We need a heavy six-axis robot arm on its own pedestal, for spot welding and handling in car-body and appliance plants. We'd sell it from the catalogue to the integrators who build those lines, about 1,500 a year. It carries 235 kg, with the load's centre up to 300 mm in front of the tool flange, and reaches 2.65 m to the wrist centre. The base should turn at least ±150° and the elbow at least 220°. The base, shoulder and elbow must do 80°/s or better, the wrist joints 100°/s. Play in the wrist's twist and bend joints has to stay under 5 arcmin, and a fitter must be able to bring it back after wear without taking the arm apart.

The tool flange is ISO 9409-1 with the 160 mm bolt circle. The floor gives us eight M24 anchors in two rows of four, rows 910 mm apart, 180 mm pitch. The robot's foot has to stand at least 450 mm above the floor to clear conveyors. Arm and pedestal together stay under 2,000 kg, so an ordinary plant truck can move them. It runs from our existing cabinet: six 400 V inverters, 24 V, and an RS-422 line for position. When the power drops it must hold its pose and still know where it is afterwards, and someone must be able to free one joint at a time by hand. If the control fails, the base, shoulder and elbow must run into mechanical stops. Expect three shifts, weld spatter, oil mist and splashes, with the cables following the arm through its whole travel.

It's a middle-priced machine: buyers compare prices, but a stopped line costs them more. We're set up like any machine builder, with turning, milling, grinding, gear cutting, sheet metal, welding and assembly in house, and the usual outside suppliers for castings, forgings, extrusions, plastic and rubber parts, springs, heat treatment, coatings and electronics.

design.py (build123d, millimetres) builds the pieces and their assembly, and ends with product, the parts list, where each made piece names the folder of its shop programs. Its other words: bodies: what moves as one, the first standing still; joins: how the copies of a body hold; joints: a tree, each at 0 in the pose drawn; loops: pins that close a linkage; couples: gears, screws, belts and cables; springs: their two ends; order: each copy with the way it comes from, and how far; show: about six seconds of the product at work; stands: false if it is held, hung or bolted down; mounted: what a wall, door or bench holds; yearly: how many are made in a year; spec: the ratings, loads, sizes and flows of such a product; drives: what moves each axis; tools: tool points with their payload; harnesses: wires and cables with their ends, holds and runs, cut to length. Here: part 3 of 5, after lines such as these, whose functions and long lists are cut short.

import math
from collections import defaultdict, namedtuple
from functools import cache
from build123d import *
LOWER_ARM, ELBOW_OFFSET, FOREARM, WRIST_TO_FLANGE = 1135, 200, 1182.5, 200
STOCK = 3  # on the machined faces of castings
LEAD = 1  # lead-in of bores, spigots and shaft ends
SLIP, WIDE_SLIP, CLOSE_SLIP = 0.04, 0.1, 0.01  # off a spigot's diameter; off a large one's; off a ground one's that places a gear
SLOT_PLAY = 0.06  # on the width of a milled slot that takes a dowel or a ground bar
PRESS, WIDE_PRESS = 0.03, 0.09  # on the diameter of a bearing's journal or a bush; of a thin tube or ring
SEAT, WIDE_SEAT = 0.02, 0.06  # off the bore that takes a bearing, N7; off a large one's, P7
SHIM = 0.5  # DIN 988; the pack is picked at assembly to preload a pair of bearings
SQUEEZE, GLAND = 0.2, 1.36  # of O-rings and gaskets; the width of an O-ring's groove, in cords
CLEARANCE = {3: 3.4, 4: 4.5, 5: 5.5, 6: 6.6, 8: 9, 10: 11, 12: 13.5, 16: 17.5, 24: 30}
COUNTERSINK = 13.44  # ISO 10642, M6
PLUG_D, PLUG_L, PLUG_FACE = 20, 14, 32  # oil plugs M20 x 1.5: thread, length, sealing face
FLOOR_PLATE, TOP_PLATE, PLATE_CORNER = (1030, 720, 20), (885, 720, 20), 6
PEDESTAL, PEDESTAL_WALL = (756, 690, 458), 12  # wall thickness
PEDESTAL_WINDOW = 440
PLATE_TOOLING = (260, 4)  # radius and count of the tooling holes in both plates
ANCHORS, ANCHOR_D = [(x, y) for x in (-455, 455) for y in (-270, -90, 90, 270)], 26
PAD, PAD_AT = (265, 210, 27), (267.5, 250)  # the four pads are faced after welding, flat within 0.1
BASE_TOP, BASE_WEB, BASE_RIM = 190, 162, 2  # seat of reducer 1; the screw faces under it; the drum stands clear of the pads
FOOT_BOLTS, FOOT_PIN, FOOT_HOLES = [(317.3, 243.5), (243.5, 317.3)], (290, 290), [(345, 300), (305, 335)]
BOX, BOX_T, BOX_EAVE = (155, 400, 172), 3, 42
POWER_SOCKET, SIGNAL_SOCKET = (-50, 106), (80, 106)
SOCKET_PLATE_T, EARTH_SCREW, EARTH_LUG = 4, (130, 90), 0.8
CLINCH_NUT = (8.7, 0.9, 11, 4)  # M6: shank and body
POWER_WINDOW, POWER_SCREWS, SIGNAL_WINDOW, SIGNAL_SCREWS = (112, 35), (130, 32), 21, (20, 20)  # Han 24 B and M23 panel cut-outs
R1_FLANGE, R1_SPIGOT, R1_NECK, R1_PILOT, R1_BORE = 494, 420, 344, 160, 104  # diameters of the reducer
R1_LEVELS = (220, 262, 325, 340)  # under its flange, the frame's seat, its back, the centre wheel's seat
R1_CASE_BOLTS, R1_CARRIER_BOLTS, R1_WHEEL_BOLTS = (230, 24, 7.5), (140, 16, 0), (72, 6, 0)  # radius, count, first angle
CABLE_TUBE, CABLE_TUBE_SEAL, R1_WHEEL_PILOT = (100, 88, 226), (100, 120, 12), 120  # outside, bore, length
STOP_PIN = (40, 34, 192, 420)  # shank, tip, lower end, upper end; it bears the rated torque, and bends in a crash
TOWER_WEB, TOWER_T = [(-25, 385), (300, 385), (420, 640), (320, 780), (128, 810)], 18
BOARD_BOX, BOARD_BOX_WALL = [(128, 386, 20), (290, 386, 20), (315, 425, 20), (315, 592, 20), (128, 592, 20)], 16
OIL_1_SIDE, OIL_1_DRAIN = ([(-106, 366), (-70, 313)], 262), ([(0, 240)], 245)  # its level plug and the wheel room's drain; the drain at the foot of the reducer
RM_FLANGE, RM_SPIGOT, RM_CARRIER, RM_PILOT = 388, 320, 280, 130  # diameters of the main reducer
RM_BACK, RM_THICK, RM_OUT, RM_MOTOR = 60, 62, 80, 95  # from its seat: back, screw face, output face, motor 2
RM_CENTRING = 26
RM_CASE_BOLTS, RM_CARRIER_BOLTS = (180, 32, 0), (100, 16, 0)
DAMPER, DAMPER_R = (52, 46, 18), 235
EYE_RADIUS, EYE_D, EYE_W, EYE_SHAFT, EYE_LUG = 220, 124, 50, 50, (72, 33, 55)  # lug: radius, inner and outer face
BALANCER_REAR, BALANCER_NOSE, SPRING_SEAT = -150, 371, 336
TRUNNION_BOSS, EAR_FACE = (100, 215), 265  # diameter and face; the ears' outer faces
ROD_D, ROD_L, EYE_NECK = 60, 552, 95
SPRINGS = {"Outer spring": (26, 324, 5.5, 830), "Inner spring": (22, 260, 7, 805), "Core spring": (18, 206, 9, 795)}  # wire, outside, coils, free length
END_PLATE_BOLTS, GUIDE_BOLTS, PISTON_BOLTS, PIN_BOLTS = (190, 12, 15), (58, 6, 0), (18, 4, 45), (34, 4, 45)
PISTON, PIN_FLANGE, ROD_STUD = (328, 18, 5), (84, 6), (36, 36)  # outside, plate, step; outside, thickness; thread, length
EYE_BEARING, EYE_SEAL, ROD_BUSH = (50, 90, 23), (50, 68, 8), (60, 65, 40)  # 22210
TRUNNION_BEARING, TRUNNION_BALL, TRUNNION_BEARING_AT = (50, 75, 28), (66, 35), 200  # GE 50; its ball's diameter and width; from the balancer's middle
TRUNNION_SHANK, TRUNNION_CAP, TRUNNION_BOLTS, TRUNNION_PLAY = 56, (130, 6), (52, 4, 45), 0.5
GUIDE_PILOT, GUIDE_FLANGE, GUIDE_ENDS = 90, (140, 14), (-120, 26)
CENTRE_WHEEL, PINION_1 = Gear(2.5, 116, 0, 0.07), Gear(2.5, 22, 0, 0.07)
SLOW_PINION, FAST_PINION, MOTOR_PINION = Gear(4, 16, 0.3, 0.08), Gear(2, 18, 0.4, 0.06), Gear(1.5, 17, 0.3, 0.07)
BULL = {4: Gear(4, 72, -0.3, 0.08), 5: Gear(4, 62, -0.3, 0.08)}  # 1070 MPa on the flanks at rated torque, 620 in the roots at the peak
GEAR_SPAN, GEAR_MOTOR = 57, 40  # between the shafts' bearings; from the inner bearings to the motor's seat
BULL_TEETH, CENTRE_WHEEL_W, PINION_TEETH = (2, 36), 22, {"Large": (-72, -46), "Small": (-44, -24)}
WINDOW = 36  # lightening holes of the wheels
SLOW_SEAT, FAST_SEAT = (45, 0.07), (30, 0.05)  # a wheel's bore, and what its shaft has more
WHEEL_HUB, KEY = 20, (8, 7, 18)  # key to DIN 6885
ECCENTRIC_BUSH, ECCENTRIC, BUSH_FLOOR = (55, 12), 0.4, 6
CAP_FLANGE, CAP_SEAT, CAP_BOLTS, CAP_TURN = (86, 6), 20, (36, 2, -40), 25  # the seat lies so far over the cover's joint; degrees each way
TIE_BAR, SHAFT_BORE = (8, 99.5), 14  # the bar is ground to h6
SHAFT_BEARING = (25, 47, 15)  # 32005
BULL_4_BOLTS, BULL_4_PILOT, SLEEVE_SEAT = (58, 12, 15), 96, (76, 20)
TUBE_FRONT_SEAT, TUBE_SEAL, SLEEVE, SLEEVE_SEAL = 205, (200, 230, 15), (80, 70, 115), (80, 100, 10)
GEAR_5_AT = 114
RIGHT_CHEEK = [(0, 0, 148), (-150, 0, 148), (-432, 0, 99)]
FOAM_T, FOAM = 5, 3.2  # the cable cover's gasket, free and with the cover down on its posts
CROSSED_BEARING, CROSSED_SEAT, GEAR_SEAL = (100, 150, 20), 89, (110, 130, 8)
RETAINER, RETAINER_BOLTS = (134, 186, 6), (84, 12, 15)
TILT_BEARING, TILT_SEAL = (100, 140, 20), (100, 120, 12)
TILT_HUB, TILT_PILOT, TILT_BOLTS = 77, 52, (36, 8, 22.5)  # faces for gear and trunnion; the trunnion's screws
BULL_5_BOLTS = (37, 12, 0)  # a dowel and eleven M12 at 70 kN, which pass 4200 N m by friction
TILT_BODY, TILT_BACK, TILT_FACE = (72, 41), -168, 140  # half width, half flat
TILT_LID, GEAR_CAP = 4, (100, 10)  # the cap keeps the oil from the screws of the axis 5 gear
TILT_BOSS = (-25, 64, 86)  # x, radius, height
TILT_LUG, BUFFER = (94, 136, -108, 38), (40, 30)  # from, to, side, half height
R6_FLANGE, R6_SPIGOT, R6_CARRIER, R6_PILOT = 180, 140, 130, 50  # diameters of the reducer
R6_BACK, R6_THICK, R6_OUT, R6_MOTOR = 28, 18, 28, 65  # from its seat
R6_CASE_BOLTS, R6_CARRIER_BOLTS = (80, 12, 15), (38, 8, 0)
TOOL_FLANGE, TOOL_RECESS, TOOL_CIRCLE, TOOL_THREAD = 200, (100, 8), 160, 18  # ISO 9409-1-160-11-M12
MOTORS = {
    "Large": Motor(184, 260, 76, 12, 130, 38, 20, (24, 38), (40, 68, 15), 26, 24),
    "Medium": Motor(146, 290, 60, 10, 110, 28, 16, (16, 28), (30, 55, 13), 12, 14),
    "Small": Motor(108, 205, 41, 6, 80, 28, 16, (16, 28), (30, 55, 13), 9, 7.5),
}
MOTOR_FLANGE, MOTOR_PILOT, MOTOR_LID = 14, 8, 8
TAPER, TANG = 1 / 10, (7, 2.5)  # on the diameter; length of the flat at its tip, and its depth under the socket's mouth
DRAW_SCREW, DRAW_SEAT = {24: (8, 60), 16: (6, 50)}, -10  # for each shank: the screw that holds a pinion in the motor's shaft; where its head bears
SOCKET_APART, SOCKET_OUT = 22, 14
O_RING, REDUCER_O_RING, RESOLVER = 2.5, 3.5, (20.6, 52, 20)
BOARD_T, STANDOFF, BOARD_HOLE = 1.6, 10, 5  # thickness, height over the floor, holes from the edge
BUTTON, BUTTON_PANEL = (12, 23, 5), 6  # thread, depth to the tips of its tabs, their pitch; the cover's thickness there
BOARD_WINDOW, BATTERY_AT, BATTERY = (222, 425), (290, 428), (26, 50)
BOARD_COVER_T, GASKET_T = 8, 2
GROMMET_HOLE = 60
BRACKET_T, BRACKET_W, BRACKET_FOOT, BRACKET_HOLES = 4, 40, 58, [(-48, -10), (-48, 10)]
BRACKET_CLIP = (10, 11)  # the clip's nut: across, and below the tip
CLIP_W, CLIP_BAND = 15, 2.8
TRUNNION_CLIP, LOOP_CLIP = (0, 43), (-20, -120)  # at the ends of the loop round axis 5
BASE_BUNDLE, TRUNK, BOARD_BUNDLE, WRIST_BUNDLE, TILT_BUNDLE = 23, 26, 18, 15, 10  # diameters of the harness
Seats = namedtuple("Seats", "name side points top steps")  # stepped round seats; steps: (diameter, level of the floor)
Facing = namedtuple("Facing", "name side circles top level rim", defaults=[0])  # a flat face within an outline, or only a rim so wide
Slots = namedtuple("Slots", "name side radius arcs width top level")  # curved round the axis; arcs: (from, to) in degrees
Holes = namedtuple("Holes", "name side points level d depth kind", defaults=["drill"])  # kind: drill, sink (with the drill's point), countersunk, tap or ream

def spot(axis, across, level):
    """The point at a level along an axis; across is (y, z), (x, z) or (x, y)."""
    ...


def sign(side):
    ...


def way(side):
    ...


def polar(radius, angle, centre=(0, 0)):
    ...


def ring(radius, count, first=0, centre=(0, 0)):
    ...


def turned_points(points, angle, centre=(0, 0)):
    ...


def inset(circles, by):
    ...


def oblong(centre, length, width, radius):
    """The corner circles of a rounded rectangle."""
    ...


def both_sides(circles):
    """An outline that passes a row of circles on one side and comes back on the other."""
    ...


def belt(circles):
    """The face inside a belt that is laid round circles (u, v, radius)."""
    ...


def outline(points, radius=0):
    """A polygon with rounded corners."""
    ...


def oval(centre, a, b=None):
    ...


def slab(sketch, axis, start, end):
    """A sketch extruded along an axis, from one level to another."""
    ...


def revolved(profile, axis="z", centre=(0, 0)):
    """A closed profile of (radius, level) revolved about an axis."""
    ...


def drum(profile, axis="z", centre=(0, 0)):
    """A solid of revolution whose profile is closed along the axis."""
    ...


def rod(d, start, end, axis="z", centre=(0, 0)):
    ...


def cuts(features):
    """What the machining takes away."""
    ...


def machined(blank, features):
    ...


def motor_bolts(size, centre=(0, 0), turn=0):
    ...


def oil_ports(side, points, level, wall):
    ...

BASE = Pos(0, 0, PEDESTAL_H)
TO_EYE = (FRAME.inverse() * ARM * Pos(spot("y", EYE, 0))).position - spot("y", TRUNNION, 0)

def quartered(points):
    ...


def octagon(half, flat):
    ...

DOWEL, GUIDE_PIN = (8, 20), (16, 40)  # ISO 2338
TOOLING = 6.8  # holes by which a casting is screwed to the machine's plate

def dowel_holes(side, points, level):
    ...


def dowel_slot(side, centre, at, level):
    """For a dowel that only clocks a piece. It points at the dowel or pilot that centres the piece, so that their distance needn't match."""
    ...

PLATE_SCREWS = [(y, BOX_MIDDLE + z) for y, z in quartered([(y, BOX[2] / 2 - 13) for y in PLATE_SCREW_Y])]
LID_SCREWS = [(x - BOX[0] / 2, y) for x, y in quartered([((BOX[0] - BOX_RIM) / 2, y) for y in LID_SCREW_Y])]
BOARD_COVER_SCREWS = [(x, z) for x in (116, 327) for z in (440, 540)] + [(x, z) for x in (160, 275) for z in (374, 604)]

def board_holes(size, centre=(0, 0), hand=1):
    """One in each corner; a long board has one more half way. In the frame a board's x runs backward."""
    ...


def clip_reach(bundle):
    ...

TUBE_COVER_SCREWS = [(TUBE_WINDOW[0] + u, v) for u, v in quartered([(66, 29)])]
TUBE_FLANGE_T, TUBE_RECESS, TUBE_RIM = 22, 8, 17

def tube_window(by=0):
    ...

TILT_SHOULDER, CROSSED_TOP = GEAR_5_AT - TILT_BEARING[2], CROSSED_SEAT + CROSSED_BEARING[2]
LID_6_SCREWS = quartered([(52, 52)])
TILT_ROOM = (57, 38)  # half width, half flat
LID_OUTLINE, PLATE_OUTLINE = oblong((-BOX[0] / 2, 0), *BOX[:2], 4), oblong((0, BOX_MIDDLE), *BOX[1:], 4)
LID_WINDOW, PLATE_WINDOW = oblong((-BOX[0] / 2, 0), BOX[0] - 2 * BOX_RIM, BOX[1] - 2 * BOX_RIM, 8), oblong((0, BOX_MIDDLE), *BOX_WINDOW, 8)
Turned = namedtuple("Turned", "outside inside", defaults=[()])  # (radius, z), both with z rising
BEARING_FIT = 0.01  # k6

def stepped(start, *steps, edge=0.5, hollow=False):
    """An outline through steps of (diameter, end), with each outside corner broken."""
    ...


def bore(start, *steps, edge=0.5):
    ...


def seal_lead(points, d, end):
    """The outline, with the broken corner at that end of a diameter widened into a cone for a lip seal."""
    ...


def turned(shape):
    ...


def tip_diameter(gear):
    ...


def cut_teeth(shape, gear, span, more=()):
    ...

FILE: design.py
def counterbored(points, top, size, seat, bottom):
    """Holes from the top for socket screws whose heads lie sunk."""
    return [Seats("counterbores", "+z", points, top + 1, [(1.5 * size + 3, seat)]), Holes("screw holes", "+z", points, seat, CLEARANCE[size], seat - bottom)]


def windows(gear, count, span):
    return Holes("lightening holes", "+z", ring(gear.module * gear.teeth / 2 - WINDOW, count, 180 / count), span[1], WINDOW, span[1] - span[0])


CENTRE_WHEEL_BLANK = Turned(stepped(0, (tip_diameter(CENTRE_WHEEL), CENTRE_WHEEL_W)), bore(0, (R1_WHEEL_PILOT, CENTRE_WHEEL_W)))
CENTRE_WHEEL_HOLES = [Holes("screw holes", "+z", ring(*R1_WHEEL_BOLTS), CENTRE_WHEEL_W, CLEARANCE[8], CENTRE_WHEEL_W), windows(CENTRE_WHEEL, 12, (0, CENTRE_WHEEL_W))]


def make_centre_wheel():
    return cut_teeth(CENTRE_WHEEL_BLANK, CENTRE_WHEEL, (0, CENTRE_WHEEL_W), [cuts(CENTRE_WHEEL_HOLES)])


def taper_shank(size):
    """z = 0 is the end of the motor's shaft; the pinion's shoulder stays 1 clear of it."""
    d, deep = MOTORS[size].socket
    cone = [((d + SEAT - TAPER * z) / 2, z) for z in (-1, deep - 2.5)]
    return [*cone, (cone[1][0] - 0.5, deep - 2)]


def shanked(size, start, *steps):
    """A pinion's outline through steps of (diameter, end), up to its shank."""
    return Turned([*stepped(start, *steps), *taper_shank(size)])


def pinion_blank(size, gear):
    start, end = PINION_TEETH[size]
    return shanked(size, start, (tip_diameter(gear), end), (MOTORS[size].socket[0] + 6, -1))


def shank_flat(size):
    d, deep = MOTORS[size].socket
    return Facing("driving flat", "+x", oblong((0, deep - 2 - TANG[0] + 12), d + 12, 24, 7), d, d / 2 - TANG[1])


def draw_hole(size, tip):
    """For the screw that draws a pinion's taper home."""
    d, deep = MOTORS[size].socket
    screw = DRAW_SCREW[d][0]
    return [Seats("counterbore", "-z", [(0, 0)], tip - 1, [(1.5 * screw + 2, DRAW_SEAT)]), Holes("screw hole", "-z", [(0, 0)], DRAW_SEAT, CLEARANCE[screw], deep - 2 - DRAW_SEAT)]


def make_pinion(size, gear):
    return cut_teeth(pinion_blank(size, gear), gear, PINION_TEETH[size], cuts([shank_flat(size), *draw_hole(size, PINION_TEETH[size][0])]))


JOURNAL = SHAFT_BEARING[0] + BEARING_FIT
SLOW_TEETH, FAST_TEETH = (1, GEAR_SPAN - WHEEL_HUB), (GEAR_SPAN - 21, GEAR_SPAN - 1)
SLOW_SHAFT = Turned(stepped(-SHAFT_BEARING[2], (JOURNAL, 0), (31, SLOW_TEETH[0]), (tip_diameter(SLOW_PINION), SLOW_TEETH[1]), (sum(SLOW_SEAT), GEAR_SPAN), (JOURNAL, GEAR_SPAN + SHAFT_BEARING[2])))
FAST_SHAFT = Turned(stepped(-SHAFT_BEARING[2], (JOURNAL, 0), (sum(FAST_SEAT), WHEEL_HUB), (32.5, FAST_TEETH[0]), (tip_diameter(FAST_PINION), FAST_TEETH[1]), (31, GEAR_SPAN), (JOURNAL, GEAR_SPAN + SHAFT_BEARING[2])))
SLOW_KEY, FAST_KEY = GEAR_SPAN - WHEEL_HUB / 2, WHEEL_HUB / 2
KEY_SUNK, KEYWAY_DEEP = 4, 3.3
# z = 0 is the floor on which the bearing stands, in the bush and in the cap; the throw lies toward -x.
ECCENTRIC_FIT, CAP_UNDER = ECCENTRIC_BUSH[0] - CLOSE_SLIP, SHAFT_BEARING[2] + SHIM - CAP_SEAT
CAP_TOP = CAP_UNDER - CAP_FLANGE[1]
BUSH_SHAPE = Turned(stepped(-BUSH_FLOOR, (ECCENTRIC_FIT, ECCENTRIC_BUSH[1])))
CAP_SHAPE = Turned(stepped(CAP_TOP, (CAP_FLANGE[0], CAP_UNDER), (ECCENTRIC_FIT, ECCENTRIC_BUSH[1])))
BAR_SLOT = [(k * TIE_BAR[0] / 2, 0, (TIE_BAR[0] + SLOT_PLAY) / 2) for k in (1, -1)]
ECCENTRIC_FEATURES = [
    Seats("bearing seat", "+z", [(-ECCENTRIC, 0)], ECCENTRIC_BUSH[1] + 1, [(SHAFT_BEARING[1] + 3, ECCENTRIC_BUSH[1]), (SHAFT_BEARING[1] - SEAT, 0), (SHAFT_BEARING[1] - 7, -2)]),
    Facing("bar slot", "+z", BAR_SLOT, -1, -BUSH_FLOOR - 0.5),
    Holes("throw mark", "+z", [(-(ECCENTRIC_BUSH[0] + SHAFT_BEARING[1]) / 4 - ECCENTRIC, 0)], ECCENTRIC_BUSH[1], 1.5, 1, "sink"),
]
CAP_SLOTS = Slots("screw slots", "-z", CAP_BOLTS[0], [(k + CAP_BOLTS[2] - CAP_TURN, k + CAP_BOLTS[2] + CAP_TURN) for k in (90, 270)], CLEARANCE[6], CAP_TOP, CAP_UNDER)  # a pin spanner turns the cap by their ends


def make_eccentric_bush():
    return machined(turned(BUSH_SHAPE), ECCENTRIC_FEATURES)


def make_setting_cap():
    return machined(turned(CAP_SHAPE), [*ECCENTRIC_FEATURES, CAP_SLOTS])


def make_tie_bar():
    side, length = TIE_BAR
    return pierced(panel(side, side, 0), length)


SHAFT_HOLES = [Holes("way for the tie bar", side, [(0, 0)], level, SHAFT_BORE, GEAR_SPAN / 2 + SHAFT_BEARING[2] + 1) for side, level in (("+z", GEAR_SPAN + SHAFT_BEARING[2]), ("-z", -SHAFT_BEARING[2]))]

def keyseat(middle, d):
    width, _, length = KEY
    return Facing("keyseat", "+x", [(0, middle + k * (length - width) / 2, width / 2) for k in (1, -1)], d / 2 + 1, d / 2 - KEY_SUNK)


def make_slow_shaft():
    return cut_teeth(SLOW_SHAFT, SLOW_PINION, SLOW_TEETH, cuts([keyseat(SLOW_KEY, SLOW_SEAT[0]), *SHAFT_HOLES]))


def make_fast_shaft():
    return cut_teeth(FAST_SHAFT, FAST_PINION, FAST_TEETH, cuts([keyseat(FAST_KEY, FAST_SEAT[0]), *SHAFT_HOLES]))


WHEEL_TEETH = (1, WHEEL_HUB - 1)


def wheel_blank(gear, d):
    return Turned(stepped(0, (d + 8, WHEEL_TEETH[0]), (tip_diameter(gear), WHEEL_TEETH[1]), (d + 8, WHEEL_HUB)), bore(0, (d, WHEEL_HUB)))


def make_wheel(gear, d):
    top = d / 2 + KEYWAY_DEEP
    keyway = slab(outline([(0, -KEY[0] / 2), (top, -KEY[0] / 2), (top, KEY[0] / 2), (0, KEY[0] / 2)]), "z", 0, WHEEL_HUB)
    return cut_teeth(wheel_blank(gear, d), gear, WHEEL_TEETH, [keyway])


BULL_4_SEAT, BULL_5_SEAT, TRUNNION_SEAT, TRUNNION_TOP = 20, 14, -5.5, 8  # where the screws' heads bear
SLEEVE_AT = BULL_TEETH[1] - SLEEVE_SEAT[1]
BULL_4_BLANK = Turned(stepped(2 - TUBE_RECESS, (BULL_4_PILOT - CLOSE_SLIP, 0), (158, BULL_TEETH[0]), (tip_diameter(BULL[4]), BULL_TEETH[1])), bore(2 - TUBE_RECESS, (SLEEVE_SEAT[0], BULL_TEETH[1]), edge=LEAD))
BULL_4_HOLES = [*counterbored(ring(*BULL_4_BOLTS), BULL_TEETH[1], 10, BULL_4_SEAT, 0), windows(BULL[4], 12, BULL_TEETH), dowel_slot("-z", (0, 0), (BULL_4_BOLTS[0], 0), 0)]
HUB_END = TILT_HUB - GEAR_5_AT  # both trunnions bear on the tilt housing here
HUB = ((TILT_PILOT - CLOSE_SLIP, HUB_END), (TILT_BEARING[0] + BEARING_FIT, 0))
BULL_5_BLANK = Turned(stepped(HUB_END - 5, HUB[0], (HUB[1][0], CROSSED_TOP - GEAR_5_AT), (113, BULL_TEETH[0]), (tip_diameter(BULL[5]), BULL_TEETH[1]), edge=LEAD))
BULL_5_HOLES = [
    Seats("cap seat and screw face", "+z", [(0, 0)], BULL_TEETH[1] + 1, [(GEAR_CAP[0] + 6, BULL_TEETH[1]), (GEAR_CAP[0], BULL_TEETH[1] - GEAR_CAP[1]), (GEAR_CAP[0] - 6, BULL_5_SEAT)]),
    Holes("screw holes", "+z", ring(*BULL_5_BOLTS)[1:], BULL_5_SEAT, CLEARANCE[12], BULL_5_SEAT - HUB_END),
    windows(BULL[5], 8, BULL_TEETH),
    dowel_slot("-z", (0, 0), ring(*BULL_5_BOLTS)[0], HUB_END),
]
HOLLOW_TRUNNION = Turned(seal_lead(stepped(HUB_END - 5, *HUB, (110, TRUNNION_TOP), edge=LEAD), HUB[1][0], HUB_END), bore(HUB_END - 5, (44, TRUNNION_TOP), edge=2))
HOLLOW_TRUNNION_HOLES = [*counterbored(ring(*TILT_BOLTS), TRUNNION_TOP, 10, TRUNNION_SEAT, HUB_END), Holes("clip screw", "+z", [TRUNNION_CLIP], TRUNNION_TOP, 6, 11, "tap")]
# The spacer carries the gear oil's seal. It is ground 0.01 longer than its room, so that the gear's screws clamp the bearing; drawn size on size
SPACER_L = CROSSED_SEAT - TILT_HUB
BEARING_SPACER = Turned(stepped(0, (GEAR_SEAL[0], SPACER_L), edge=1.5), bore(0, (CROSSED_BEARING[0] - SEAT, SPACER_L)))
RETAINER_HOLES = [Holes("screw holes", "+z", ring(*RETAINER_BOLTS), RETAINER[2], CLEARANCE[6], RETAINER[2], "countersunk")]


def make_bearing_spacer():
    return machined(turned(BEARING_SPACER), [])


def make_bearing_retainer():
    return machined(make_ring(*RETAINER), RETAINER_HOLES)


def make_axis_4_gear():
    return machined(cut_teeth(BULL_4_BLANK, BULL[4], BULL_TEETH), BULL_4_HOLES)


def make_axis_5_gear():
    return machined(cut_teeth(BULL_5_BLANK, BULL[5], BULL_TEETH), BULL_5_HOLES)


def make_hollow_trunnion():
    return machined(turned(HOLLOW_TRUNNION), HOLLOW_TRUNNION_HOLES)


CABLE_TUBE_SHAPE = Turned(seal_lead(stepped(-4, (R1_BORE + 4, 0), (R1_BORE + WIDE_PRESS, 26), (CABLE_TUBE[0], CABLE_TUBE[2]), edge=0.8), *CABLE_TUBE[::2]), bore(-4, (CABLE_TUBE[1], CABLE_TUBE[2]), edge=1.5))
SLEEVE_SHAPE = Turned(seal_lead(stepped(0, (SLEEVE_SEAT[0] + WIDE_PRESS, SLEEVE_SEAT[1]), (SLEEVE[0], SLEEVE[2]), edge=0.8), *SLEEVE[::2]), bore(0, (SLEEVE[1], SLEEVE[2]), edge=LEAD))


def make_cable_tube():
    return machined(turned(CABLE_TUBE_SHAPE), [])


def make_cable_sleeve():
    return machined(turned(SLEEVE_SHAPE), [])


STOP_PIN_L = STOP_PIN[3] - STOP_PIN[2]
STOP_PIN_SHAPE = Turned(stepped(0, (STOP_PIN[1], 50), (STOP_PIN[0] - 0.1, STOP_PIN_L), edge=LEAD))
STOP_PIN_HOLES = [Holes("retaining screw", "+z", [(0, 0)], STOP_PIN_L, 10, 22, "tap")]


def make_stop_pin():
    return machined(turned(STOP_PIN_SHAPE), STOP_PIN_HOLES)


PIN_SHOULDER = TRUNNION_BEARING_AT + TRUNNION_BALL[1] / 2 + TRUNNION_PLAY - EAR_FACE
PIN_SEATS = ((TRUNNION_BEARING[0] + BEARING_FIT, PIN_SHOULDER), (TRUNNION_SHANK - SLIP / 2, 0))
TRUNNION_PIN = Turned(stepped(PIN_SHOULDER - TRUNNION_BALL[1], *PIN_SEATS, TRUNNION_CAP, edge=LEAD))
TRUNNION_PIN_HOLES = [Holes("screw holes", "+z", ring(*TRUNNION_BOLTS), TRUNNION_CAP[1], CLEARANCE[6], TRUNNION_CAP[1], "countersunk")]
EYE_JOURNAL, EYE_OUTLET = EYE_SHAFT + BEARING_FIT, EYE_BEARING[2] / 2 + 2 - EYE_LUG[2]
EYE_PIN = Turned(seal_lead(stepped(-2 * EYE_LUG[2], (EYE_JOURNAL, 0), PIN_FLANGE, edge=LEAD), EYE_JOURNAL, -2 * EYE_LUG[2]))
EYE_PIN_HOLES = [
    Holes("screw holes", "+z", ring(*PIN_BOLTS), PIN_FLANGE[1], CLEARANCE[6], PIN_FLANGE[1]),
    Holes("nipple thread", "+z", [(0, 0)], PIN_FLANGE[1], 6, 8, "tap"),
    Holes("grease way", "+z", [(0, 0)], PIN_FLANGE[1], 5, PIN_FLANGE[1] - EYE_OUTLET + 1, "sink"),
    Holes("grease outlet", "+x", [(0, EYE_OUTLET)], EYE_SHAFT / 2 + 1, 3, EYE_SHAFT / 2 + 1),
]


def make_trunnion_pin():
    return machined(turned(TRUNNION_PIN), TRUNNION_PIN_HOLES)


def make_eye_shaft():
    return machined(turned(EYE_PIN), EYE_PIN_HOLES)


GUIDE_SHAPE = Turned(stepped(GUIDE_ENDS[0], (80, -20), (GUIDE_PILOT - WIDE_SLIP, 0), GUIDE_FLANGE, (90, GUIDE_ENDS[1]), edge=LEAD), bore(GUIDE_ENDS[0], (ROD_BUSH[1] - SEAT, GUIDE_ENDS[1]), edge=LEAD))
GUIDE_HOLES = [Holes("screw holes", "+z", ring(*GUIDE_BOLTS), GUIDE_FLANGE[1], CLEARANCE[8], GUIDE_FLANGE[1])]


def make_rod_guide():
    return machined(turned(GUIDE_SHAPE), GUIDE_HOLES)


ROD_FIT = ROD_D - 0.06  # f7
ROD_SHAPE = Turned(stepped(0, (ROD_FIT, ROD_L), (ROD_STUD[0], ROD_L + ROD_STUD[1]), edge=LEAD))
ROD_RELIEF = (31.6, 8, 1.5)  # DIN 76: diameter, width, corner radius
ROD_HOLES = [Holes("piston screws", "-z", ring(*PISTON_BOLTS), 0, 10, 22, "tap")]
# The rod is held by its flats, 55 across, while the eye is tightened with 700 N m; the shoulder then stays shut under the springs' pull.
ROD_FLATS = [Facing("spanner flat", side, oblong((0, ROD_L - 7), 56, 24, 9), sign(side) * (ROD_D / 2 + 1), sign(side) * 27.5) for side in ("+x", "-x")]


def make_pull_rod():
    d, width, corner = ROD_RELIEF
    with BuildPart() as piece:
        add(turned(ROD_SHAPE))
        with BuildSketch(Plane.XZ):
            with Locations((d, ROD_L + width / 2)):
                RectangleRounded(d, width, corner)
        revolve(axis=Axis.Z, mode=Mode.SUBTRACT)
        add(cuts(ROD_HOLES + ROD_FLATS), mode=Mode.SUBTRACT)
    return piece.part


PISTON_SEAT, PISTON_TOP = STOCK - PISTON[1], len(SPRINGS) * PISTON[2]
PISTON_FEATURES = [
    Seats("rod seat", "+z", [(0, 0)], PISTON_TOP + 6, [(ROD_D + 10, PISTON_TOP), (ROD_D, 0)]),
    Seats("screw face", "-z", [(0, 0)], PISTON_SEAT - 6, [(ROD_D, PISTON_SEAT)]),
    Holes("screw holes", "+z", ring(*PISTON_BOLTS), 0, CLEARANCE[10], PISTON[1]),
    Holes("tooling holes", "+z", ring(76, 4), PISTON_TOP, TOOLING, PISTON_TOP + PISTON[1]),
]
PISTON_AT = TO_EYE.length - EYE_NECK - ROD_L
SPRING_ENDS = {name: (PISTON_AT + k * PISTON[2], SPRING_SEAT + k * PISTON[2]) for k, name in enumerate(SPRINGS)}


def piston_skin():
    """Each spring is centred on a step."""
    d, plate, step = PISTON
    steps = [(outside / 2 - wire - 1 - up, (k + up) * step) for k, (wire, outside, _, _) in enumerate(SPRINGS.values()) for up in (0, 1)]
    return drum([(d / 2 - 1, -plate), (d / 2, PISTON_SEAT), (d / 2 - 1, 0), *steps])


def make_piston():
    return machined(piston_skin(), PISTON_FEATURES)


def make_spring(name):
    (wire, outside, _, _), (foot, head) = SPRINGS[name], SPRING_ENDS[name]
    with BuildPart() as spring:
        with BuildSketch():
            Circle(outside / 2)
            Circle(outside / 2 - wire, mode=Mode.SUBTRACT)
        extrude(amount=head - foot)
    return spring.part


EYE_OUTLINE = [(0, 0, EYE_D / 2), (4 - EYE_NECK, ROD_D / 2 - 4, 4), (4 - EYE_NECK, 4 - ROD_D / 2, 4)]
SET_SCREW, SET_SCREW_AT = (6, 8), (22 - EYE_NECK, 0)  # the springs twist the rod as they work
EYE_FEATURES = [
    Seats("bearing and seal", "+z", [(0, 0)], EYE_W / 2 + 1, [(EYE_BEARING[1] + 6, EYE_W / 2), (EYE_BEARING[1] - SEAT, -EYE_BEARING[2] / 2), (EYE_SEAL[1], -EYE_W / 2 - 1)]),
    Holes("rod thread", "-x", [(0, 0)], -EYE_NECK, ROD_STUD[0], ROD_STUD[1] + 5, "tap"),
    Holes("set screw", "+z", [SET_SCREW_AT], EYE_W / 2, SET_SCREW[0], 10, "tap"),
]
EYE_COVER = Turned(stepped(EYE_BEARING[2] / 2, (EYE_BEARING[1] - SEAT + WIDE_PRESS, EYE_W / 2)), bore(EYE_BEARING[2] / 2, (EYE_SEAL[1], EYE_W / 2)))


def make_rod_eye():
    with BuildPart() as eye:
        extrude(belt(EYE_OUTLINE), EYE_W / 2, both=True)
    return machined(eye.part, EYE_FEATURES)


def make_eye_cover():
    return machined(turned(EYE_COVER), [])


FLANGE_T = WRIST_TO_FLANGE - TILT_FACE - R6_OUT
FLANGE_SEAT = FLANGE_T - TOOL_RECESS[1] - 11
FLANGE_SHAPE = Turned(stepped(0, (146, 5), (176, 10), (TOOL_FLANGE, FLANGE_T), edge=2), bore(0, (R6_PILOT, FLANGE_T - TOOL_RECESS[1]), (TOOL_RECESS[0], FLANGE_T), edge=LEAD))
FLANGE_DOWEL = [polar(R6_CARRIER_BOLTS[0], 22.5)]
FLANGE_HOLES = [
    *counterbored(ring(*R6_CARRIER_BOLTS), FLANGE_T - TOOL_RECESS[1], 10, FLANGE_SEAT, 0),
    Holes("tool screws", "+z", ring(TOOL_CIRCLE / 2, 12, 90)[1:], FLANGE_T, 12, TOOL_THREAD, "tap"),
    Holes("tool dowel", "+z", [(0, TOOL_CIRCLE / 2)], FLANGE_T, 12, 15, "ream"),
    dowel_slot("-z", (0, 0), *FLANGE_DOWEL, 0),
]


def make_tool_flange():
    return machined(turned(FLANGE_SHAPE), FLANGE_HOLES)


# ================================================================ plates and sheet
def pierced(shape, thickness, *holes):
    """A flat piece with holes of (diameter, points)."""
    with BuildPart() as plate:
        with BuildSketch():
            add(shape)
            for d, points in holes:
                with Locations(*points):
                    Circle(d / 2, mode=Mode.SUBTRACT)
        extrude(amount=thickness)
    return plate.part


def panel(length, width, radius, centre=(0, 0)):
    with BuildSketch() as face:
        with Locations(centre):
            RectangleRounded(length, width, radius) if radius else Rectangle(length, width)
    return face.sketch


def floor_plate_blank():
    return pierced(panel(*FLOOR_PLATE[:2], PLATE_CORNER), FLOOR_PLATE[2], (ANCHOR_D, ANCHORS), (PEDESTAL_WINDOW, [(0, 0)]))


def top_plate_blank():
    return pierced(panel(*TOP_PLATE[:2], PLATE_CORNER), TOP_PLATE[2], (28, quartered(FOOT_BOLTS)), (PEDESTAL_WINDOW, [(0, 0)]))


def plate_tooling(thickness):
    return Holes("tooling holes", "+z", ring(*PLATE_TOOLING), thickness, TOOLING, thickness + 1)


def make_floor_plate():
    return machined(floor_plate_blank(), [plate_tooling(FLOOR_PLATE[2])])


def make_top_plate():
    return machined(top_plate_blank(), [plate_tooling(TOP_PLATE[2])])


def make_long_wall():
    return pierced(panel(PEDESTAL[0], PEDESTAL[2], 0), PEDESTAL_WALL)


def make_short_wall():
    return pierced(panel(PEDESTAL[1] - 2 * PEDESTAL_WALL, PEDESTAL[2], 0), PEDESTAL_WALL)


def pad_features(hand):
    screws, pin = ([(x - PAD_AT[0], hand * (y - PAD_AT[1])) for x, y in points] for points in (FOOT_BOLTS, [FOOT_PIN]))
    length, width, top = PAD
    return [
        Facing("robot's seat", "+z", oblong((0, 0), length + 10, width + 10, 12), top + 2 * STOCK, top),
        Holes("robot screws", "+z", screws, top, 24, top, "tap"),
        Holes("guide pin", "+z", pin, top, GUIDE_PIN[0], top, "ream"),
    ]


def pad_blank():
    return pierced(panel(*PAD[:2], 6), PAD[2] + STOCK)


def make_seat_pad():
    return machined(pad_blank(), pad_features(1))


def make_mirrored_seat_pad():
    with BuildPart() as pad:
        add(make_seat_pad())
        mirror(about=Plane.XZ, mode=Mode.REPLACE)
    return pad.part


def strip(corners, thickness):
    """The section of a sheet bent along a middle line, with an inner radius of its thickness."""
    with BuildSketch() as section:
        with BuildLine():
            FilletPolyline(*corners, radius=1.5 * thickness)
        trace(line_width=thickness)
    return section.sketch.clean()


BOX_LID = oblong((-(BOX[0] + BOX_EAVE + 1) / 2, 0), BOX[0] + BOX_EAVE - 1, BOX[1], 4)


def make_box_lid():
    return pierced(belt(BOX_LID), BOX_T, (CLEARANCE[6], LID_SCREWS))


def corners_of(size, centre=(0, 0)):
    return [(centre[0] + u, centre[1] + v) for u, v in quartered([(size[0] / 2, size[1] / 2)])]


SOCKET_THREADS = [
    Holes("power socket", "+z", corners_of(POWER_SCREWS, POWER_SOCKET), SOCKET_PLATE_T, 4, SOCKET_PLATE_T, "tap"),
    Holes("signal socket", "+z", corners_of(SIGNAL_SCREWS, SIGNAL_SOCKET), SOCKET_PLATE_T, 3, SOCKET_PLATE_T, "tap"),
]


def connector_plate_blank():
    with BuildPart() as plate:
        add(pierced(belt(PLATE_OUTLINE), SOCKET_PLATE_T, (CLEARANCE[6], PLATE_SCREWS), (SIGNAL_WINDOW, [SIGNAL_SOCKET])))
        extrude(panel(*POWER_WINDOW, 3, POWER_SOCKET), SOCKET_PLATE_T, mode=Mode.SUBTRACT)
    return plate.part


def make_connector_plate():
    return machined(connector_plate_blank(), SOCKET_THREADS)


def make_tube_cover():
    return pierced(belt(tube_window(2)), BOX_T, (CLEARANCE[6], TUBE_COVER_SCREWS))


def rounded_corners(points, radius):
    """The corner circles of a convex polygon (anticlockwise)."""
    circles = []
    for before, corner, after in zip(points[-1:] + points, points, points[1:] + points[:1]):
        a, b = ((Vector(p) - Vector(corner)).normalized() for p in (before, after))
        centre = Vector(corner) + (a + b) * radius / a.cross(b).length
        circles.append((centre.X, centre.Y, radius))
    return circles


def tilt_lid_outline():
    (half, flat), top = TILT_BODY, TILT_BOSS[2] - 1
    shape = octagon(half - 1, flat)
    return [*shape[:2], (flat - 4, top), (4 - flat, top), *shape[2:]]


def make_tilt_lid():
    return pierced(outline(tilt_lid_outline(), 4), TILT_LID, (CLEARANCE[5], LID_6_SCREWS))


Gasket = namedtuple("Gasket", "outside inside holes thickness", defaults=[GASKET_T])
GASKETS = {
    "Tube gasket": Gasket(tube_window(2), tube_window(2 + TUBE_RIM), [(CLEARANCE[6], TUBE_COVER_SCREWS)]),
    "Board gasket": Gasket(BOARD_BOX, inset(BOARD_BOX, BOARD_BOX_WALL), [(CLEARANCE[6], BOARD_COVER_SCREWS)]),
    "Lid gasket": Gasket(inset(LID_OUTLINE, 1), LID_WINDOW, [(CLEARANCE[6], LID_SCREWS)]),
    "Plate gasket": Gasket(inset(PLATE_OUTLINE, 1), PLATE_WINDOW, [(CLEARANCE[6], PLATE_SCREWS)]),
    "Tilt gasket": Gasket(rounded_corners(octagon(TILT_BODY[0] - 1, TILT_BODY[1]), 8), rounded_corners(octagon(*TILT_ROOM), 4), [(CLEARANCE[5], LID_6_SCREWS)]),
    "Wrist gasket": Gasket(both_sides(RIGHT_CHEEK), inset(both_sides(RIGHT_CHEEK), 12), [], FOAM_T),
}


def make_gasket(name):
    outside, inside, holes, thickness = GASKETS[name]
    with BuildPart() as gasket:
        add(pierced(belt(outside), thickness, *holes))
        extrude(belt(inside), thickness, both=True, mode=Mode.SUBTRACT)
    return gasket.part


def bracket_nut(height):
    return Holes("clip nut", "+x", [(BRACKET_CLIP[0], height - BRACKET_CLIP[1])], 0, CLINCH_NUT[0], BRACKET_T)


def make_bracket(height):
    t = BRACKET_T
    with BuildPart() as bracket:
        add(slab(strip([(-BRACKET_FOOT, t / 2), (-t / 2, t / 2), (-t / 2, height)], t), "y", -BRACKET_W / 2, BRACKET_W / 2))
        add(cuts([bracket_nut(height), Holes("foot screws", "+z", BRACKET_HOLES, t, CLEARANCE[6], t)]), mode=Mode.SUBTRACT)
    return bracket.part


DAMPER_SEAT, DAMPER_SLEEVE = 9, (8.4, 12, 8)  # the screw clamps the sleeve, and only keeps the rubber in its place


def make_damper():
    length, width, height = DAMPER
    with BuildPart() as damper:
        extrude(panel(length, width, 6), height, taper=2)
        fillet(damper.edges().group_by(Axis.Z)[-1], 2)
        add(drum([(DAMPER_SLEEVE[1] / 2 - 0.4, 0), (DAMPER_SLEEVE[1] / 2 - 0.1, DAMPER_SEAT), (9, DAMPER_SEAT), (9.5, height)]), mode=Mode.SUBTRACT)
    return damper.part


def make_board(size, *holes):
    return pierced(panel(*size, 0), BOARD_T, (3.2, board_holes(size)), *holes)


# ================================================================ bought parts
SOCKET_HEADS = {3: (5.5, 2.5), 4: (7, 3), 5: (8.5, 4), 6: (10, 5), 8: (13, 6), 10: (16, 8), 12: (18, 10), 16: (24, 14), 24: (36, 19)}  # ISO 4762: head, key
WASHERS = {8: (8.4, 16, 1.6), 24: (25, 44, 4)}  # ISO 7089
SEALING_WASHER = (8.7, 14, 1)


def socketed(d, length, head, key):
    """A screw whose head has the outline given, with a hexagon socket."""
    with BuildPart() as piece:
        add(drum([(d / 2 - 0.5, -length), (d / 2, 0.5 - length), *head]))
        with BuildSketch(Plane.XY.offset(head[-1][1])):
            RegularPolygon(key / 2, 6, major_radius=False)
        extrude(amount=-0.7 * key, mode=Mode.SUBTRACT)
    return piece.part


def headed(d, length, head, height, key):
    return socketed(d, length, [(d / 2, 0), (head / 2, 0), (head / 2, 0.9 * height), (head / 2 - 0.1 * height, height)], key)


def make_countersunk_screw():
    return socketed(6, 16, [(3, 3 - COUNTERSINK / 2), (COUNTERSINK / 2, 0)], 4)


def make_button_screw():
    return socketed(6, 16, [(3, 0), (5.25, 0), (5.25, 0.5), (4.7, 1.4), (3.6, 2.5), (2.4, 3.3)], 4)


def make_screw(d, length):
    head, key = SOCKET_HEADS[d]
    return headed(d, length, head, d, key)


def make_set_screw():
    d, length = SET_SCREW
    with BuildPart() as piece:
        add(drum(stepped(-length, (d, 0))))
        with BuildSketch():
            RegularPolygon(d / 4, 6, major_radius=False)
        extrude(amount=-0.75 * d, mode=Mode.SUBTRACT)
    return piece.part


def make_clinch_nut():
    shank, sunk, body, height = CLINCH_NUT
    return machined(revolved([(3, -sunk), (shank / 2, -sunk), (shank / 2, 0), (body / 2, 0), (body / 2, height), (3, height)]), [])


def make_oil_plug():
    return headed(PLUG_D, PLUG_L, 27, 5, 10)


def make_breather():
    return headed(12, BOARD_COVER_T, 20, 6, 6)


def make_grease_nipple():
    """DIN 71412 A, M6."""
    with BuildPart() as nipple:
        with BuildSketch():
            RegularPolygon(3.5, 6, major_radius=False)
        extrude(amount=3)
        add(drum([(2.4, -5.5), (3, -4.9), (3, 3), (2.45, 4.4), (2.45, 5.8), (3.25, 6.8), (3.25, 7.9), (1.6, 10.5)]))
    return nipple.part


def make_ring(inside, outside, length):
    """A washer, shim, sleeve or bush."""
    return pierced(oval((0, 0), outside / 2), length, (inside, [(0, 0)]))


def make_dowel(d, length):
    return machined(drum(stepped(0, (d, length), edge=d / 10)), [])


def make_guide_pin(diamond=False):
    """A diamond head bears only across x, so that the distance to the round pin needn't match."""
    d, length = GUIDE_PIN
    with BuildPart() as pin:
        add(drum(stepped(0, (d + PRESS, length / 2), (d - SLIP, length), edge=d / 10)))
        if diamond:
            with BuildSketch(Plane.XY.offset(length / 2)):
                Circle(d)
                Polygon((0.4 * d, 0), (0, 0.75 * d), (-0.4 * d, 0), (0, -0.75 * d), align=None, mode=Mode.SUBTRACT)
            extrude(amount=length, mode=Mode.SUBTRACT)
    return pin.part


def make_key():
    width, height, length = KEY
    with BuildPart() as key:
        with BuildSketch():
            SlotOverall(length, width)
        extrude(amount=height)
    return key.part


SEAL_GRIP, SEAL_LIP = 0.3, 0.8  # DIN 3760


def make_seal(d, outside, width):
    """A lip seal as it is sold, with its oversize outside and at the lip; open toward the oil at +z."""
    d, outside = d - SEAL_LIP, outside + SEAL_GRIP
    section = [(0.93, 0), (1, 0.1), (1, 1), (0.75, 1), (0.75, 0.28), (0.35, 0.28), (0.4, 0.9), (0.25, 0.95), (0, 0.72), (0.22, 0.28), (0.22, 0)]
    return machined(revolved([(d / 2 + a * (outside - d) / 2, b * width) for a, b in section]), [])


def make_gear_cap():
    r, height = (GEAR_CAP[0] + SEAL_GRIP) / 2, GEAR_CAP[1]
    return machined(drum([(r - 3, height - 2.5), (r - 3, 0), (r - LEAD, 0), (r, LEAD), (r, height)]), [])


def groove(radius, middle, cord):
    """The corners of an O-ring's groove in a spigot, with z rising."""
    floor, half = radius - (1 - SQUEEZE) * cord, GLAND * cord / 2
    return [(radius, middle - half), (floor, middle - half), (floor, middle + half), (radius, middle + half)]


def make_o_ring(inside, cord):
    with BuildPart() as seal:
        Torus((inside + cord) / 2, cord / 2)
    return seal.part


def make_spigot_seal(spigot, cord):
    return make_o_ring(spigot - 2 * (1 - SQUEEZE) * cord, cord)


def make_grommet():
    """Slit on one side, so that it goes round the laid harness; the slit is not drawn."""
    r, wall, inside = GROMMET_HOLE / 2, TOWER_T, BOARD_BUNDLE / 2
    return machined(revolved([(inside, -wall - 4), (r - 1, -wall - 4), (r + 3, -wall), (r + 1, -wall), (r + 1, 0), (r + 5, 0), (r + 4, 3), (inside + 2, 3), (inside, 0)]), [])


def make_cable_seal(bundle, hole, width):
    """Two rubber halves with a groove for each cable; they are drawn as one ring with one bore."""
    return machined(turned(Turned(stepped(-width, (hole + 4, 0), edge=2.5), bore(-width, (bundle, 0), edge=LEAD))), [])


RACES = {  # sections as shares of the ring's height and width; the inner ring carries the rolling parts
    "taper": ([(0.66, 0), (0.97, 0), (1, 0.03), (1, 0.77), (0.9, 0.77)], [(0, 0), (0.24, 0), (0.24, 0.16), (0.69, 0.11), (0.894, 0.765), (0.4, 0.85), (0.4, 1), (0.03, 1), (0, 0.97)]),
    "ball": ([(0.72, 0), (0.97, 0), (1, 0.03), (1, 0.97), (0.97, 1), (0.72, 1), (0.72, 0.7), (0.8, 0.5), (0.72, 0.3)], [(0, 0), (0.3, 0), (0.3, 0.04), (0.717, 0.04), (0.717, 0.3), (0.797, 0.5), (0.717, 0.7), (0.717, 0.96), (0.3, 0.96), (0.3, 1), (0, 1)]),
    "crossed": ([(0.56, 0), (0.98, 0), (1, 0.03), (1, 0.97), (0.98, 1), (0.56, 1), (0.56, 0.75), (0.76, 0.5), (0.56, 0.25)], [(0, 0), (0.44, 0), (0.44, 0.25), (0.5, 0.178), (0.758, 0.5), (0.5, 0.822), (0.44, 0.75), (0.44, 1), (0, 1)]),
    "spherical": ([(0.74, 0), (1, 0), (1, 1), (0.74, 1), (0.84, 0.5)], [(0, 0), (0.24, 0), (0.26, 0.14), (0.753, 0.08), (0.837, 0.5), (0.753, 0.92), (0.26, 0.86), (0.24, 1), (0, 1)]),
}


def make_race(kind, size, inner):
    """One ring of a bearing; the outer ring's back lies on z = 0."""
    d, outside, width = size
    return machined(revolved([(d / 2 + a * (outside - d) / 2, b * width) for a, b in RACES[kind][inner]]), [])


def make_trunnion_bearing(inner):
    """One ring; z = 0 is the middle."""
    (d, outside, width), (ball, ball_width) = TRUNNION_BEARING, TRUNNION_BALL
    with BuildPart() as piece:
        with BuildSketch(Plane.XZ):
            with Locations((d / 2, 0)):
                Rectangle((outside - d) / 2, ball_width if inner else width, align=(Align.MIN, Align.CENTER))
            Circle(ball / 2 + (0 if inner else RUN), mode=Mode.INTERSECT if inner else Mode.SUBTRACT)
        revolve(axis=Axis.Z)
    return piece.part


def make_clip(bundle):
    """A rubber-lined P-clip; its screw is the origin, and the bundle runs along y."""
    r, reach = bundle / 2 + CLIP_BAND, clip_reach(bundle)
    with BuildPart() as clip:
        with BuildSketch(Plane.XZ):
            Polygon((-reach, 0), (7, 0), (7, CLIP_BAND), (-reach, CLIP_BAND), align=None)
            with Locations((-reach, r)):
                Circle(r - 0.05)
                Circle(bundle / 2, mode=Mode.SUBTRACT)
        extrude(amount=CLIP_W / 2, both=True)
        Cylinder(CLEARANCE[6] / 2, 3 * CLIP_BAND, mode=Mode.SUBTRACT)
    return clip.part


def make_buffer():
    d, height = BUFFER
    return machined(drum([(4, -10), (4, 0), (d / 2, 0), (d / 2, height - 3), (d / 2 - 3, height)]), [])


def make_standoff():
    with BuildPart() as standoff:
        with BuildSketch():
            RegularPolygon(2.75, 6, major_radius=False)
        extrude(amount=STANDOFF)
        add(rod(3, -6, 0))
        add(rod(3, STANDOFF - 6, STANDOFF), mode=Mode.SUBTRACT)
    return standoff.part


def make_button():
    """Its head bears on z = 0; the plunger and its spring are drawn as one with the body."""
    d, deep, pitch = BUTTON
    with BuildPart() as button:
        add(drum([(d / 2 - 1, 5 - deep), (d / 2 - 1, -12), (d / 2, -12), (d / 2, 0), (7, 0), (7, 0.7), (6.2, 1.5), (4.5, 1.5), (4.4, 1.8)]))
        add([slab(panel(0.5, 2.2, 0, (k * pitch / 2, 0)), "z", -deep, 5 - deep) for k in (1, -1)])
    return button.part


def make_button_nut():
    with BuildPart() as nut:
        with BuildSketch():
            RegularPolygon(7, 6, major_radius=False)
            Circle(BUTTON[0] / 2, mode=Mode.SUBTRACT)
        extrude(amount=-3)
    return nut.part


def make_battery():
    d, length = BATTERY
    return machined(drum(stepped(-length / 2, (d, length / 2), edge=LEAD)), [])


def make_power_socket():
    with BuildPart() as socket:
        add(pierced(panel(140, 44, 4), 4, (CLEARANCE[4], corners_of(POWER_SCREWS))))
        extrude(panel(118, 42, 4), 28)
        extrude(panel(POWER_WINDOW[0] - 1, POWER_WINDOW[1] - 1, 3), -16)
        add(slab(panel(110, 34, 2), "z", 14, 28), mode=Mode.SUBTRACT)
    return socket.part


def make_signal_socket():
    with BuildPart() as socket:
        add(pierced(panel(27, 27, 3), 3, (CLEARANCE[3], corners_of(SIGNAL_SCREWS))))
        add(drum([(10, -16), (10, 0), (10.5, 0), (10.5, 22), (9, 22), (9, 10)]))
    return socket.part


# Cycloidal reducers with their own main bearings and seals; discs, cranks and pins are not drawn
R1_CASE_HOLES = [Seats("counterbores", "-z", ring(*R1_CASE_BOLTS), 200, [(20, R1_LEVELS[0] + 13)]), Holes("screw holes", "+z", ring(*R1_CASE_BOLTS), R1_LEVELS[1], CLEARANCE[12], 40)]
R1_DRAIN = [*oil_ports("+y", *OIL_1_DRAIN, PLUG_L + 3), Holes("oil way", "+y", *OIL_1_DRAIN, 16, OIL_1_DRAIN[1] - R1_NECK / 2 + 1)]
R1_CARRIER_THREADS = Holes("base screws", "-z", ring(*R1_CARRIER_BOLTS), BASE_TOP, 16, 32, "tap")
R1_INPUT_THREADS = Holes("wheel screws", "+z", ring(*R1_WHEEL_BOLTS), R1_LEVELS[3], 8, 14, "tap")
RM_THREADS = Holes("arm screws", "+z", ring(*RM_CARRIER_BOLTS), RM_OUT, 16, 32, "tap")
R6_THREADS = Holes("flange screws", "+z", ring(*R6_CARRIER_BOLTS), R6_OUT, 10, 21, "tap")
R6_MOTOR_THREADS = Holes("motor screws", "-z", motor_bolts("Small"), -R6_MOTOR, 6, 14, "tap")
R1_GROOVE, RM_GROOVE, MOTOR_GROOVE = R1_LEVELS[1] + 14, -12, -4.3
RUN = 0.05  # between the parts of a unit that turn in each other


def make_reducer_1_case():
    under, seat, back, _ = R1_LEVELS
    neck, spigot = R1_NECK / 2 + RUN, (R1_SPIGOT - WIDE_SLIP) / 2
    return machined(revolved([(neck, under - 3), (R1_FLANGE / 2 - 3, under), (R1_FLANGE / 2, under + 3), (R1_FLANGE / 2, seat), (spigot, seat), *groove(spigot, R1_GROOVE, REDUCER_O_RING), (spigot, back - LEAD), (spigot - LEAD, back), (neck, back)]), R1_CASE_HOLES + R1_DRAIN)

def make_reducer_1_carrier():
    pilot, back = (R1_PILOT - WIDE_SLIP) / 2, R1_LEVELS[2]
    profile = [(R1_BORE / 2, BASE_TOP - 6), (pilot, BASE_TOP - 6), (pilot, BASE_TOP), (R1_NECK / 2, BASE_TOP), (R1_NECK / 2, back), (66, back), (66, BASE_TOP + 50), (76, BASE_TOP + 50), (76, BASE_TOP + 20), (R1_BORE / 2, BASE_TOP + 20)]
    return machined(revolved(profile), [R1_CARRIER_THREADS])


def make_reducer_1_input():
    _, _, back, seat = R1_LEVELS
    inside, pilot, foot = CABLE_TUBE[0] / 2 + 4, (R1_WHEEL_PILOT - SLIP) / 2, BASE_TOP + 20 + RUN
    return machined(revolved([(inside, foot), (76 - RUN, foot), (76 - RUN, BASE_TOP + 50 - RUN), (66 - RUN, BASE_TOP + 50 - RUN), (66 - RUN, back + 1), (84, back + 1), (84, seat), (pilot, seat), (pilot, seat + 12), (inside, seat + 12)]), [R1_INPUT_THREADS])


def make_main_reducer_case():
    inside, spigot, flange = RM_CARRIER / 2 + RUN, (RM_SPIGOT - WIDE_SLIP) / 2, RM_FLANGE / 2
    profile = [(inside, -RM_BACK), (spigot - 6, -RM_BACK), (spigot - 6, -RM_CENTRING), (spigot - LEAD, -RM_CENTRING), (spigot, LEAD - RM_CENTRING), *groove(spigot, RM_GROOVE, REDUCER_O_RING), (spigot, 0), (flange - 3, 0), (flange, 3), (flange, RM_THICK - 2), (flange - 2, RM_THICK), (166, RM_THICK), (164, RM_OUT - 6), (inside, RM_OUT - 6)]
    return machined(revolved(profile), [Holes("screw holes", "+z", ring(*RM_CASE_BOLTS), RM_THICK, CLEARANCE[12], RM_THICK)])


def make_main_reducer_carrier():
    pilot = (RM_PILOT - WIDE_SLIP) / 2
    return machined(drum([(22 + RUN, RM_THICK + 2), (22 + RUN, -RM_BACK), (RM_CARRIER / 2, -RM_BACK), (RM_CARRIER / 2, RM_OUT), (pilot, RM_OUT), (pilot, RM_OUT + 6)]), [RM_THREADS])


def make_input_gear(seat):
    """The reducer's own pinion, for a motor that sits so far behind the reducer's face; z = 0 is the end of the motor's shaft."""
    motor = MOTORS["Large"]
    tip = motor.nose - seat - RM_THICK
    return machined(turned(shanked("Large", tip, (44, tip + 24), (34, -1))), [shank_flat("Large"), *draw_hole("Large", tip)])


def motor_flange(size):
    m = MOTORS[size]
    with BuildSketch() as flange:
        Rectangle(m.side, m.side)
        Circle(m.bolt * math.sqrt(2) + 1.25 * m.screw + 1, mode=Mode.INTERSECT)
    return flange.sketch


def make_reducer_6_case():
    spigot, motor = (R6_SPIGOT - WIDE_SLIP) / 2, MOTORS["Small"]
    with BuildPart() as case:
        add(drum([(spigot - LEAD, -R6_BACK), (spigot, LEAD - R6_BACK), (spigot, 0), (R6_FLANGE / 2, 0), (R6_FLANGE / 2, R6_THICK), (72, R6_THICK), (71, R6_OUT - 2)]))
        add(slab(motor_flange("Small"), "z", -R6_MOTOR, -R6_BACK))
        add(rod(motor.pilot, -R6_MOTOR, 0), mode=Mode.SUBTRACT)
        add(rod(R6_CARRIER + 2 * RUN, 4 - R6_BACK, R6_OUT), mode=Mode.SUBTRACT)
    return machined(case.part, [R6_MOTOR_THREADS, Holes("screw holes", "+z", ring(*R6_CASE_BOLTS), R6_THICK, CLEARANCE[8], R6_THICK)])


def make_reducer_6_carrier():
    pilot, back = (R6_PILOT - SLIP) / 2, 4 - R6_BACK + RUN
    return machined(drum([(12 + RUN, 12), (12 + RUN, back), (R6_CARRIER / 2, back), (R6_CARRIER / 2, R6_OUT), (pilot, R6_OUT), (pilot, R6_OUT + 8)]), [R6_THREADS, dowel_holes("+z", FLANGE_DOWEL, R6_OUT)])


def make_reducer_6_input():
    motor = MOTORS["Small"]
    tip = motor.nose - R6_MOTOR - 10
    return machined(turned(shanked("Small", tip, (24, tip + 14), (21, -1))), [shank_flat("Small"), *draw_hole("Small", tip)])


# Servo motors: the flange's face is z = 0 and the body lies toward +z.
def motor_levels(size):
    """Where the winding starts and ends, and the rear bearing, the brake and the resolver start."""
    m = MOTORS[size]
    end = m.length - 92
    return 26, end, end + 4, end + 6 + m.bearing[2], m.length - MOTOR_LID - 30


def motor_sockets(size):
    """The mouths of the power and signal sockets; the small motor's lie sunk in its side, level with axis 5."""
    m = MOTORS[size]
    if size == "Small":
        return [(m.side / 2, k * 8, TILT_FACE - R6_MOTOR) for k in (-1, 1)]
    return [(m.side / 2 + SOCKET_OUT, k * SOCKET_APART, m.length - 34) for k in (-1, 1)]


def motor_section(size, grow=0):
    """A square whose corners are notched for the screws."""
    m = MOTORS[size]
    notch = m.bolt - m.screw - 1
    with BuildSketch() as section:
        Rectangle(m.side + 2 * grow, m.side + 2 * grow)
        with Locations(*quartered([(notch + m.side / 2, notch + m.side / 2)])):
            RectangleRounded(m.side, m.side, m.screw, mode=Mode.SUBTRACT)
        chamfer([v for v in section.vertices() if max(abs(v.X), abs(v.Y)) > m.side / 2 + grow - 0.1], 2.5)
    return section.sketch


def make_motor_case(size):
    m = MOTORS[size]
    start, end, _, brake, _ = motor_levels(size)
    _, outer, _ = m.bearing
    pilot, inside = (m.pilot - SLIP) / 2, 0.4 * m.side
    with BuildPart() as case:
        add(pierced(motor_flange(size), MOTOR_FLANGE, (CLEARANCE[m.screw], motor_bolts(size))))
        add(slab(motor_section(size, -1.5), "z", MOTOR_FLANGE, brake))
        add(slab(motor_section(size), "z", brake, m.length - MOTOR_LID))
        add(drum([(pilot - 0.5, -MOTOR_PILOT), (pilot, 0.5 - MOTOR_PILOT), *groove(pilot, MOTOR_GROOVE, O_RING), (pilot, 0)]))
        room = [(m.shaft / 2 + 0.3, -MOTOR_PILOT), (m.shaft / 2 + 0.3, 2), (outer / 2, 2), (outer / 2, start - 4), (inside, start - 4), (inside, end), (outer / 2, end), (outer / 2, brake), (inside, brake), (inside, m.length)]
        add(drum(room), mode=Mode.SUBTRACT)
        for (x, y, z), d in zip(motor_sockets(size), (26, 14)):
            if size == "Small":
                add(slab(panel(11, 18, 0, (y, z)), "x", x - 9, x + 1), mode=Mode.SUBTRACT)
            else:
                add(rod(d, m.side / 2, x, "x", (y, z)))
    return case.part


def make_motor_winding(size):
    m = MOTORS[size]
    start, end, *_ = motor_levels(size)
    inside, outside = 0.24 * m.side + 0.6, 0.4 * m.side
    return machined(revolved([(inside + 3, start), (outside - 3, start), (outside - 3, start + 12), (outside, start + 12), (outside, end), (inside + 3, end), (inside, end - 12), (inside, start + 12)]), [])


def draw_thread(size):
    m = MOTORS[size]
    return Holes("draw screw", "-z", [(0, 0)], m.socket[1] - m.nose, DRAW_SCREW[m.socket[0]][0], 15, "tap")


def make_motor_rotor(size):
    m = MOTORS[size]
    start, end, _, brake, _ = motor_levels(size)
    journal, (d, deep) = m.bearing[0] - 2 * RUN, m.socket
    with BuildPart() as socket:
        add(drum([(d / 2, -m.nose), ((d - TAPER * deep) / 2, deep - m.nose)]))
        add(slab(panel(d, d, 0, (d - TANG[1] + RUN, 0)), "z", deep - m.nose - TANG[0], deep), mode=Mode.SUBTRACT)
    with BuildPart() as rotor:
        add(drum(stepped(-m.nose, (m.shaft, 2.5), (journal, start + 12), (0.48 * m.side, end - 12), (journal, brake), (20, m.length - MOTOR_LID - 8))))
        add([socket.part, *cuts([draw_thread(size)])], mode=Mode.SUBTRACT)
    return rotor.part


def make_motor_brake(size):
    *_, brake, resolver = motor_levels(size)
    r = 0.36 * MOTORS[size].side
    return machined(revolved([(10 + RUN, brake), (r, brake), (r, resolver - 13), (r - 8, resolver - 13), (r - 8, resolver - 7), (r, resolver - 7), (r, resolver), (10 + RUN, resolver)]), [])


def make_motor_seal(size):
    """The O-ring in the pilot's groove."""
    return make_spigot_seal(MOTORS[size].pilot - SLIP, O_RING)


def make_motor_lid(size):
    """Its four screws are drawn as one with it."""
    m = MOTORS[size]
    corner = (m.side / 2 - 7, m.bolt - m.screw - 10)
    with BuildPart() as lid:
        extrude(motor_section(size, 1), MOTOR_LID)
        chamfer(lid.edges().group_by(Axis.Z)[-1], 1.5)
        with BuildSketch(Plane.XY.offset(MOTOR_LID)):
            with Locations(*(turned_points([corner], 90 * k)[0] for k in range(4))):
                Circle(4.5)
                Circle(3.5, mode=Mode.SUBTRACT)
                RegularPolygon(1.5, 6, major_radius=False)
        extrude(amount=-2.5, mode=Mode.SUBTRACT)
    return lid.part


# ================================================================ where the copies lie, and the order in which they go on
places, bodies, joins, holds = defaultdict(list), defaultdict(list), [], {}
joints, couples, drives, motor_plugs = [], [], [], {}


def point(frame, *xyz):
    return [round(v, 3) for v in (frame * Pos(*xyz)).position]


def heading(frame, *xyz):
    return [round(v, 6) for v in ((frame * Pos(*xyz)).position - frame.position).normalized()]


def seat(frame, side, across, level, turn=0):
    """A place on a face: its z points to that side, its x to the angle given."""
    return frame * Plane(spot(side, across, level), spot(side, polar(1, turn), 0), way(side)).location


def copy(piece, body, place):
    places[piece].append(place)
    bodies[body].append(f"{piece}-{len(places[piece])}")
    return bodies[body][-1]


def join(kind, first, *others):
    joins.extend([first, other, kind] for other in others)


def put(copies, frame=BASE, side="+z", travel=300):
    return {"put": [copies] if isinstance(copies, str) else list(copies), "from": heading(frame, way(side)), "travel": travel}


def sideways(step, frame, *xyz):
    """The same step, with a first move in from the side."""
    return {"put": step["put"], "path": [[step["travel"] * v for v in step["from"]], [900 * v for v in heading(frame, *xyz)]]}


def aside(name, steps, frame, side="+z", travel=300):
    """Steps that are done on a bench, and the step that brings the result to its place."""
    return [{"group": name, "steps": steps}, put(f"@{name}", frame, side, travel)]


def screws(d, length, body, frame, side, points, level, travel=None):
    """Class 12.9 on reducers, gears and the balancer, 8.8 elsewhere; all go in with thread locker."""
    return put([copy(f"Screw M{d}x{length}", body, seat(frame, side, at, level)) for at in points], frame, side, travel or length + 30)
